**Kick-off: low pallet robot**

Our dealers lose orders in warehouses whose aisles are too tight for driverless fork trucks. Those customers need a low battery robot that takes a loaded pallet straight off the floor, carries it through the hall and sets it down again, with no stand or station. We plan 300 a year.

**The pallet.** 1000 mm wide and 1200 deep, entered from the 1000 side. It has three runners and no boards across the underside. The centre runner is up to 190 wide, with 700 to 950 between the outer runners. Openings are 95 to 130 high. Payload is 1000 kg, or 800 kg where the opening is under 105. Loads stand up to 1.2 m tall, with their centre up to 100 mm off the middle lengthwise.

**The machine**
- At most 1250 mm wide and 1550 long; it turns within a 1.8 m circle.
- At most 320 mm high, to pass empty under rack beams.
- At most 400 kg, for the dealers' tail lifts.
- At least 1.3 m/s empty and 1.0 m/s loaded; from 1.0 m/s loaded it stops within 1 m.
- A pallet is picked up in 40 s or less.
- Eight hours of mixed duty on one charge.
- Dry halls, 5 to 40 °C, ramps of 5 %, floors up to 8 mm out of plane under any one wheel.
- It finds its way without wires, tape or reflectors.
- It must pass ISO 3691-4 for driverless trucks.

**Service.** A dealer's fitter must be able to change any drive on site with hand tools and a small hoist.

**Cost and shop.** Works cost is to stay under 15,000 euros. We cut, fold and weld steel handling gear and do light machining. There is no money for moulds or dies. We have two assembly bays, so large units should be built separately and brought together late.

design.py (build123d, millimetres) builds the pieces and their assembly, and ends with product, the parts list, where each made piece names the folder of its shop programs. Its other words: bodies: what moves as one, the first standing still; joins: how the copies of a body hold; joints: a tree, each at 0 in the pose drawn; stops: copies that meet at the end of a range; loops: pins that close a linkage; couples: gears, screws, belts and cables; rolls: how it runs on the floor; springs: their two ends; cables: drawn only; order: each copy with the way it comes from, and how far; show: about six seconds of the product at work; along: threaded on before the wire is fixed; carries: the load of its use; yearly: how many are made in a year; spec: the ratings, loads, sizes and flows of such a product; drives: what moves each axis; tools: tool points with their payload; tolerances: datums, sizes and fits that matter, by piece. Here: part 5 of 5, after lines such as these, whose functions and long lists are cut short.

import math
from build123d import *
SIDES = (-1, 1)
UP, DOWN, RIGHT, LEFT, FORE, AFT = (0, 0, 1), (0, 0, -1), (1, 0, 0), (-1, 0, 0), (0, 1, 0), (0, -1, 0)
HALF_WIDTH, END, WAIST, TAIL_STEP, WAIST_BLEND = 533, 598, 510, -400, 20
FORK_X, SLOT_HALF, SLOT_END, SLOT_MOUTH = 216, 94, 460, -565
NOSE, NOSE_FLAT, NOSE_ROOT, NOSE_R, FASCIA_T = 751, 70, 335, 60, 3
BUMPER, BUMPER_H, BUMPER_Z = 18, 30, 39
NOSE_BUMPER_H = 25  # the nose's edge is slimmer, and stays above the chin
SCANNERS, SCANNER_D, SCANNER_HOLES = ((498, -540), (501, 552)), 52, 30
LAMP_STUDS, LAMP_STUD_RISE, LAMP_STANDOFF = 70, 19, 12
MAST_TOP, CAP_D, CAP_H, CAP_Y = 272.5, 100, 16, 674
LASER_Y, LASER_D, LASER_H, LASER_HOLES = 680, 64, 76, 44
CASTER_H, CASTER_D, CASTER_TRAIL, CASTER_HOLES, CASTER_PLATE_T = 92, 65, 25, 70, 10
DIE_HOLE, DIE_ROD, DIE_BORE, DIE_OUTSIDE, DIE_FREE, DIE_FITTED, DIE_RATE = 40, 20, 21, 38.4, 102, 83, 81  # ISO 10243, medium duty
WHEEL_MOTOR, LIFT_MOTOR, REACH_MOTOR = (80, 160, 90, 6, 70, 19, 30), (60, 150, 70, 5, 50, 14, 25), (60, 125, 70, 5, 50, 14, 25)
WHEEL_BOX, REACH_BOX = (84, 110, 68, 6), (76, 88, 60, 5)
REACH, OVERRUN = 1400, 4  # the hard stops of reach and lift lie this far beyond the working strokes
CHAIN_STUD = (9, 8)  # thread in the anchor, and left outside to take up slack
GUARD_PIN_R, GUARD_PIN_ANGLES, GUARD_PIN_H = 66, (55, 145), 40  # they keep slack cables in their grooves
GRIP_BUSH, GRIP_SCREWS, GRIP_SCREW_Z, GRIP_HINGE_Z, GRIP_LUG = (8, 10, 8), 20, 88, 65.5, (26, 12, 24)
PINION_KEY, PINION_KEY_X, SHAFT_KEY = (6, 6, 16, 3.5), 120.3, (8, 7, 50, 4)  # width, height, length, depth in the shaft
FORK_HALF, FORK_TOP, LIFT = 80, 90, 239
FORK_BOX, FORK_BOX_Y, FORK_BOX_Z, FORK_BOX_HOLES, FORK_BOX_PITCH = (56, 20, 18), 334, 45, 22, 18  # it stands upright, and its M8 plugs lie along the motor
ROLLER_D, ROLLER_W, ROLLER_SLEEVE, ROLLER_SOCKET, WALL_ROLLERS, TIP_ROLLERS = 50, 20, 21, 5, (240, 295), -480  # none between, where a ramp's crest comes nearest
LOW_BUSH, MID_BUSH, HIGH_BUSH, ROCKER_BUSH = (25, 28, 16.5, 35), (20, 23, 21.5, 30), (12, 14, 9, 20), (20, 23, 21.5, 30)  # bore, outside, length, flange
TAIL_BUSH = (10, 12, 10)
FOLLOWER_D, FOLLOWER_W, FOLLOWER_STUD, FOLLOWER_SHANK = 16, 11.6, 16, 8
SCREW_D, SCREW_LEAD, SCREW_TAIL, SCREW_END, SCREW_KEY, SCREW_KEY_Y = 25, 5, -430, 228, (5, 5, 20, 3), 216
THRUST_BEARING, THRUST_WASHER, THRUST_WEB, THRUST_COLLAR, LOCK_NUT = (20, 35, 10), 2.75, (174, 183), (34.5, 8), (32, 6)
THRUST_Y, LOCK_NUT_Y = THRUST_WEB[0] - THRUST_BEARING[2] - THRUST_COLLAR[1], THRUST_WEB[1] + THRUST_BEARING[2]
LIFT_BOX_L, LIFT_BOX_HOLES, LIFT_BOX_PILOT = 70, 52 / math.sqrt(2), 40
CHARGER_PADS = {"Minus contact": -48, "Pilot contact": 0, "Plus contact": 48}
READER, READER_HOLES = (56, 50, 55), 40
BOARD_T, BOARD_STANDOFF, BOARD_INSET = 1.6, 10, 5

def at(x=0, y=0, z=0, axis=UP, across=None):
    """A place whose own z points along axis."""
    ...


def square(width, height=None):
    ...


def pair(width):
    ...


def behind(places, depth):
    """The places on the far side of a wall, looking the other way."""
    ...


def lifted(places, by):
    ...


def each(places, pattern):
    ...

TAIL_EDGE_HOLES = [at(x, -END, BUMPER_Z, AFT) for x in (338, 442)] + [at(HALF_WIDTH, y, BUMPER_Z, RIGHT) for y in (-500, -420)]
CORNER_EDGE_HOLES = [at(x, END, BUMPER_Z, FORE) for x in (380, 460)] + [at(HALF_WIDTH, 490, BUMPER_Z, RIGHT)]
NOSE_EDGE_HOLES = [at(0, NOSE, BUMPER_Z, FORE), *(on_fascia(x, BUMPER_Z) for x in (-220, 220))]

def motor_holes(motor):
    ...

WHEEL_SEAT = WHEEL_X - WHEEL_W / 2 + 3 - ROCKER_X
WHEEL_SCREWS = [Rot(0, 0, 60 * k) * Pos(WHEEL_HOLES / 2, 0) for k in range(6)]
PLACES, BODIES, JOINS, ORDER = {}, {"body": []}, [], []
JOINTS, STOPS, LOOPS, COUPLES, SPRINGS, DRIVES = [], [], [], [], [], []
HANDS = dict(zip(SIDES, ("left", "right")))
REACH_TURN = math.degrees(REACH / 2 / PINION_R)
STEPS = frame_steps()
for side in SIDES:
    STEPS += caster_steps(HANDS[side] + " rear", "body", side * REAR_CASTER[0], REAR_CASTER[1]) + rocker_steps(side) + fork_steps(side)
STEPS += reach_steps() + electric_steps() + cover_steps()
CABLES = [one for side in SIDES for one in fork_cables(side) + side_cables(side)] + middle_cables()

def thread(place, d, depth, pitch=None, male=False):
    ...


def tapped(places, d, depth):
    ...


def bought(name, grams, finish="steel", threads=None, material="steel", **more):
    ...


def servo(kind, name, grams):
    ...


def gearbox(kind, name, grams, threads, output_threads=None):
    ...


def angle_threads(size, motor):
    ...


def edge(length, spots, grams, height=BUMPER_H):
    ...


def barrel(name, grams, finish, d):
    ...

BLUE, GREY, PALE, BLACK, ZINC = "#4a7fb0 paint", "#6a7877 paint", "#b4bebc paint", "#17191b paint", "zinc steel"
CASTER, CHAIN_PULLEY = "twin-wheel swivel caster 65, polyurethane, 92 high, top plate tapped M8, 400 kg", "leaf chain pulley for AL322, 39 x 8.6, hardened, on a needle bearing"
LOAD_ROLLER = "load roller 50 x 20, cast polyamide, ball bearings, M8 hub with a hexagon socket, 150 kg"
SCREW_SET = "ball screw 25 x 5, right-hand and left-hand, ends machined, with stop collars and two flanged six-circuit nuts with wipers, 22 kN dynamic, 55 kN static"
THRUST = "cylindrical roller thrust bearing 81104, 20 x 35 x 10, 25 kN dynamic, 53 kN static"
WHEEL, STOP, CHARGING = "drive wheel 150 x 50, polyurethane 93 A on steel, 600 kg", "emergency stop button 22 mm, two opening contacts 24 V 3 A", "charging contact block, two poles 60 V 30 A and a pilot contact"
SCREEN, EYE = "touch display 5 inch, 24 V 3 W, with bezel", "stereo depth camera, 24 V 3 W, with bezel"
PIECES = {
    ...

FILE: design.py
    "Rocker spring": bought(f"die spring medium duty, hole {DIE_HOLE}, rod {DIE_ROD}, {DIE_FREE} mm free, {DIE_RATE} N/mm", 316, "blue paint", material="spring steel"),
    **{name: bought("flanged composite bush {} x {} x {}, flange {}".format(*size), grams) for name, size, grams in (("Low bush", LOW_BUSH, 20), ("Mid bush", MID_BUSH, 20), ("High bush", HIGH_BUSH, 4), ("Rocker bush", ROCKER_BUSH, 20))},
    **{name: bought("wrapped composite bush {} x {} x {}, PTFE-lined".format(*size), grams) for name, size, grams in (("Tail bush", TAIL_BUSH, 3), ("Grip bush", GRIP_BUSH, 2))},
    **{name: bought("parallel key DIN6885 A {} x {} x {}, steel C45".format(*size), grams) for name, size, grams in (("Shaft key", SHAFT_KEY, 21), ("Pinion key", PINION_KEY, 4), ("Screw key", SCREW_KEY, 4))},
    "Shaft clip": bought("shaft circlip DIN 471 20 x 1.2, groove 19 x 1.3", 1.3, "blackened steel", material="spring steel"),
    "Board standoff": bought("male-female hexagon standoff M3 x 10 + 6, 5.5 across flats, brass", 2, "brass", [thread(Pos(0, 0, BOARD_STANDOFF), 3, 6), thread(Pos(0, 0, -0.75), 3, 5.25, male=True)], "brass"),
    "Guard pin": bought("male-female hexagon standoff M5 x 40 + 8, 8 across flats, brass", 18, "brass", [thread(Pos(0, 0, GUARD_PIN_H), 5, 10), thread(Pos(0, 0, -1.2), 5, 6.8, male=True)], "brass"),
    "Lamp standoff": bought("hexagon standoff M3 x 12, female-female, 5.5 across flats, brass", 2, "brass", [thread(Pos(0, 0, LAMP_STANDOFF), 3, LAMP_STANDOFF)], "brass"),
    "Panel nut": bought("panel nut M22 x 1", 4, "brass", [thread(Pos(0, 0, 2.5), 22, 2.5, 1)], "brass"), "Sensor nut": bought("panel nut M12 x 1", 2, "brass", [thread(Pos(0, 0, 2.5), 12, 2.5, 1)], "brass"),
    "Lock nut": bought("shaft lock nut M20 x 1, self-locking", 20, threads=[thread(Pos(0, 0, LOCK_NUT[1]), 20, LOCK_NUT[1], 1)]),
    "Thrust bearing inner": bought(THRUST, 26), "Thrust bearing outer": bought(THRUST, 12),
    "Cam follower": bought("cam follower KR16 with needle rollers, M6 stud", 19, threads=[thread(Pos(0, 0, -FOLLOWER_SHANK), 6, FOLLOWER_STUD - FOLLOWER_SHANK, male=True)]),
    "Ball screw": bought(SCREW_SET, 2400, threads=[thread(Pos(0, 0, LOCK_NUT_Y + LOCK_NUT[1] + 1), 20, LOCK_NUT[1] + 2, 1, True)]), "Ball nut": bought(SCREW_SET, 440),
    **servo("Wheel", "servo motor 48 V 750 W, 80 frame, 2.4 N m, 3000 rpm, with 24 V 4 N m brake, absolute encoder and a safety encoder", (2600, 900)),
    **servo("Lift", "servo motor 48 V 750 W, 60 frame, 2.4 N m, 3000 rpm, with 24 V brake and single-cable absolute encoder", (1800, 600)),
    **servo("Reach", "servo motor 48 V 400 W, 60 frame, 1.27 N m, 3000 rpm, with 24 V brake and absolute encoder", (1400, 450)),
    **gearbox("Wheel", "right-angle planetary gearbox 16:1, flange output on taper roller bearings", (3000, 1400, 200), angle_threads(WHEEL_BOX, WHEEL_MOTOR), tapped(lifted(WHEEL_SCREWS, WHEEL_SEAT), 6, 13)),
    **gearbox("Reach", "right-angle hypoid gearbox 50:1, hollow shaft 25 with a friction torque limiter set to 75 N m", (1600, 1100, 150), angle_threads(REACH_BOX, REACH_MOTOR)),
    **gearbox("Lift", "planetary gearbox 16:1, 60 frame, keyed hollow output 14", (800, 200, 100),
              tapped(square(LIFT_BOX_HOLES), 5, 13) + tapped(each([at(0, 0, -LIFT_BOX_L, DOWN)], motor_holes(LIFT_MOTOR)), 5, 14)),
    "Wheel hub": bought(WHEEL, 1760), "Wheel tyre": bought(WHEEL, 260, "#b5562a plastic", material="polyurethane"),
    "Caster top": bought(CASTER, 530, ZINC, tapped(square(CASTER_HOLES), 8, 8)), "Caster fork": bought(CASTER, 720, BLACK), "Caster wheels": bought(CASTER, 750, "black plastic"),
    "Roller hub": bought(LOAD_ROLLER, 45, threads=[thread(Pos(0, 0, ROLLER_SLEEVE - ROLLER_SOCKET), 8, ROLLER_SLEEVE - ROLLER_SOCKET)]), "Roller": bought(LOAD_ROLLER, 70, "white plastic"),
    "Pulley hub": bought(CHAIN_PULLEY, 8), "Pulley": bought(CHAIN_PULLEY, 40),
    "Chain bolt": bought("anchor bolt M5 x 17, 10.9, with a swivel clevis for leaf chain AL322", 8, "blackened steel", [thread(Pos(0, 0, CHAIN_STUD[1]), 5, sum(CHAIN_STUD), male=True)]),
    "Rubber stop": bought("rubber stop 15 x 15 with an M4 stud", 5, "black rubber", [thread(Pos(), 4, 7, male=True)], "rubber"),
    "Grommet": bought("open rubber grommet for a 14 hole in 5 mm plate", 1, "black rubber", material="rubber"),
    "Battery": bought("lithium iron phosphate battery 51.2 V 30 Ah, 60 A steady and 120 A for 10 s, with M6 studs, protection board with charge counter and RS-485, on-off input, thermistors and 100 A fuse", 15000, BLACK),
    "Charging block": bought(CHARGING, 130, "black plastic", material="PA6"), **{name: bought(CHARGING, 30, "copper", material="copper") for name in CHARGER_PADS},
    **{name: bought(text, grams, finish, material="aluminium") for name, text, grams, finish in (
        ("Servo drive", "servo drive 48 V, 20 A, 60 A peak, CAN, safe torque off, separate 24 V supply for logic and brake, brake release input", 420, BLACK),
        ("Junction box", "active junction box (safe input and output module on the safety controller's bus), eight M12 sockets, 24 V 4 A", 180, "black plastic"),
        ("Brake chopper", "brake chopper with resistor, clamps at 60 V, 70 A peak, 4 kJ a stop", 350, "aluminium"),
        ("Converter", "DC-DC converter 48 V to 24 V 240 W", 300, "aluminium"), ("Ethernet switch", "Ethernet switch 24 V 3 W", 200, BLACK),
        ("Navigation computer", "fanless computer with radio, Ethernet and RS-485, 24 V 25 W", 450, "aluminium"),
        ("Safety controller", "safety controller 24 V 5 W, eighteen M12 sockets, with safety bus, two-axis speed monitor and delayed outputs", 400, "#e0b818 plastic"),
        ("Contactor", "DC contactor 80 V 100 A, M6 studs, mirror contact, 24 V coil with suppressor", 350, "black plastic"))},
    "Fork junction box": bought("sensor junction box, two M8 sockets and a five-pole M8 trunk plug, 24 V 2 A", 40, "black plastic", tapped(behind(pair(FORK_BOX_HOLES), 0), 4, 10), "aluminium"),
    "Scanner": bought("laser scanner 270 degrees, 24 V 2 W", 160, "black plastic", tapped(behind(pair(SCANNER_HOLES), 0), 4, 10), "aluminium"),
    "Mapping laser": bought("mapping laser scanner 360 degrees, 24 V 5 W", 330, "#241a26 plastic", tapped(behind(pair(LASER_HOLES), 0), 4, 10), "aluminium"),
    "Code reader": bought("floor code camera with ring lamp, 24 V 4 W", 190, BLACK, tapped(pair(READER_HOLES), 4, 10), "aluminium"),
    "Display": bought(SCREEN, 220, "black plastic", material="ABS"), "Display glass": bought(SCREEN, 10, "#b8cce0 plastic", material="glass"),
    "Camera": bought(EYE, 80, BLACK, material="aluminium"), "Camera glass": bought(EYE, 2, "#0b0d14 plastic", material="glass"),
    "Stop button": barrel(STOP, 40, "#e0b818 plastic", 22), "Stop head": bought(STOP, 10, "#c0281e plastic", material="PC"),
    "Push button": barrel("lit push button 22 mm, 24 V 2 A", 35, "chrome", 22), "Sounder": barrel("voice sounder 22 mm, 24 V 2 W", 30, "black plastic", 22),
    "Charging socket": barrel("panel socket 22 mm with cap, two shrouded poles 60 V 25 A and a pilot loop", 30, "black plastic", 22), "Antenna": barrel("low dome antenna 2.4 and 5 GHz, M22", 35, "black plastic", 22),
    **{name: barrel("photoelectric sensor M12, 24 V 0.5 W", 15, "black plastic", 12) for name in ("Fork sensor", "Slot sensor", "Pallet sensor")},
    "Lift switch": barrel("inductive switch M12, range 4 mm, 24 V 0.3 W", 15, "chrome", 12), "Fork gauge": barrel("laser distance sensor M18, 0.03 to 2 m, 24 V 1 W", 45, "chrome", 18),
    "Nose edge": edge(750, NOSE_EDGE_HOLES, 420, NOSE_BUMPER_H), "Tail edge": edge(390, TAIL_EDGE_HOLES, 220), "Corner edge": edge(300, CORNER_EDGE_HOLES, 170),
    "Corner light": bought("silicone LED strip 12 wide, 240 long, 24 V 2 W", 35, "#bff0e4 plastic", material="silicone"),
    "Tail light": bought("silicone LED strip 12 wide, 90 long, 24 V 1 W", 14, "#bff0e4 plastic", material="silicone"),
    "Side light": bought("silicone LED strip 10 wide, 780 long, 24 V 5 W", 60, "#d8f0ff plastic", material="silicone"),
}

product = {
    "name": "Low pallet robot with two telescopic scissor forks, 1000 kg",
    "yearly": 300,
    "pieces": PIECES, "bodies": BODIES, "joins": JOINS, "joints": JOINTS, "stops": STOPS, "loops": LOOPS, "couples": COUPLES, "springs": SPRINGS, "drives": DRIVES,
    "rolls": {"along": FORE, "wheels": [[hand + " wheel", f"Wheel tyre-{k + 1}"] for k, hand in enumerate(HANDS.values())]
              + [[body, names[0]] for body, names in BODIES.items() if body.endswith("caster")]},
    "tools": [{"on": f"Fork top-{k + 1}", "at": [s * FORK_X, 0, FORK_TOP], "payload_kg": 500} for k, s in enumerate(SIDES)],
    "carries": [{"on": ["Left deck-1", "Centre deck-1", "Right deck-1"], "newtons": 9810}],
    # Battery rail, 51.2 V, 60 A and 120 A for seconds, switched in the battery by the power button. It runs in 16 mm2 on studs: both poles to the power board, and from there through the main contactor and back.
    # Drive rail: the board precharges it through 33 ohms before the contactor closes, and feeds five servo drives and the brake chopper by fused plugs. A wheel takes 17 A, and 50 A for under a second;
    # a lift 17 A, the reach 9 A. The chopper takes what the battery refuses in braking and lowering.
    # Charging, 58.4 V and 20 A, with a fuse for each inlet. The hand charger's socket lies on the battery rail. The floor pads are dead until their pilot contact finds the charger, and the safety
    # controller closes the second contactor. While either inlet's pilot is made, it holds all torque off. The battery counts its charge, and reports it to the controller board by RS-485.
    # Control rail, 24 V 10 A: the converter takes 5.2 A at most from the battery rail, through its fuse alone, so the hand charger also wakes a flat robot. The power board shares it out to computer, switch,
    # safety controller and controller board, and through that board to the logic and brakes of all drives (2.4 A), which so stay alive when the main contactor is open.
    # The computer sends its commands to the controller board by RS-485, and gets back odometry, inertial data, floor codes and charge. From that board one control lead (24 V, CAN, both torque-off
    # channels) goes to the reach drive and one to each wheel drive, and on from there to the lift's drive. Each drive feeds motor, brake and encoder by one uncut hybrid cable; the lift's is a mast cable,
    # bent at 7 diameters. The fork's second mast cable has five cores, for the lift switch and the nose sensors.
    # The four junction boxes on the body are stations of the safety bus, whose lead has 24 V and two pairs: tail box, front box, safety controller. They read the two stop buttons, four edges, four scanners,
    # the nose and slot sensors, the lift switches and the hand charger's pilot, and switch the lamps. The safety controller itself reads the wheel motors' safety encoders, the fork gauges, the pallet sensor,
    # the nose's edge and buttons, the floor pads' pilot and the contactors' mirror contacts.
    # With both forks measured home and seen down it allows 1.5 m/s, or 1.2 with a pallet. Down a ramp with a pallet the controller board, which has the inertial sensor, asks for 0.5 at most. With a fork out or up it allows docking only: both wheels alike, 0.3 m/s at most, the scanners on their docking fields.
    # A stop is of category 1: the drives brake for up to 1 s; then it opens the main contactor and all five torque-off inputs, and the brakes hold.
    # The push button on the right corner is wired to the wheel drives' release inputs alone: while it is held, they free their brakes from the control rail, with the torque off, and the robot can be pushed.
    # The computer feeds and reads the mapping laser, camera, display, sounder and antenna; the controller board the code reader. There is no fan.
    "cables": CABLES,
    "tolerances": {"together": [["Tray side", "Root block"], ["Tray side", "Tip block"]]},
    # Weldments are welded and studs pressed before the coat, not at their place in this order
    "order": ORDER + STEPS,
    "show": [{"move": {"reach": REACH_TURN}, "seconds": 1.5}, {"move": {"left lift": LIFT, "right lift": LIFT}, "seconds": 1.2}, {"move": {"reach": 0, "roll": -REACH}, "seconds": 1.5},
             {"move": {"left lift": 0, "right lift": 0}, "seconds": 1}, {"move": {"roll": 0}, "seconds": 1.3}],
    "spec": {"size": [2 * (HALF_WIDTH + BUMPER), NOSE + END + 2 * BUMPER, MAST_TOP], "grams": 325000, "volts": 51.2, "watts": 190, "run_hours": 8},
}
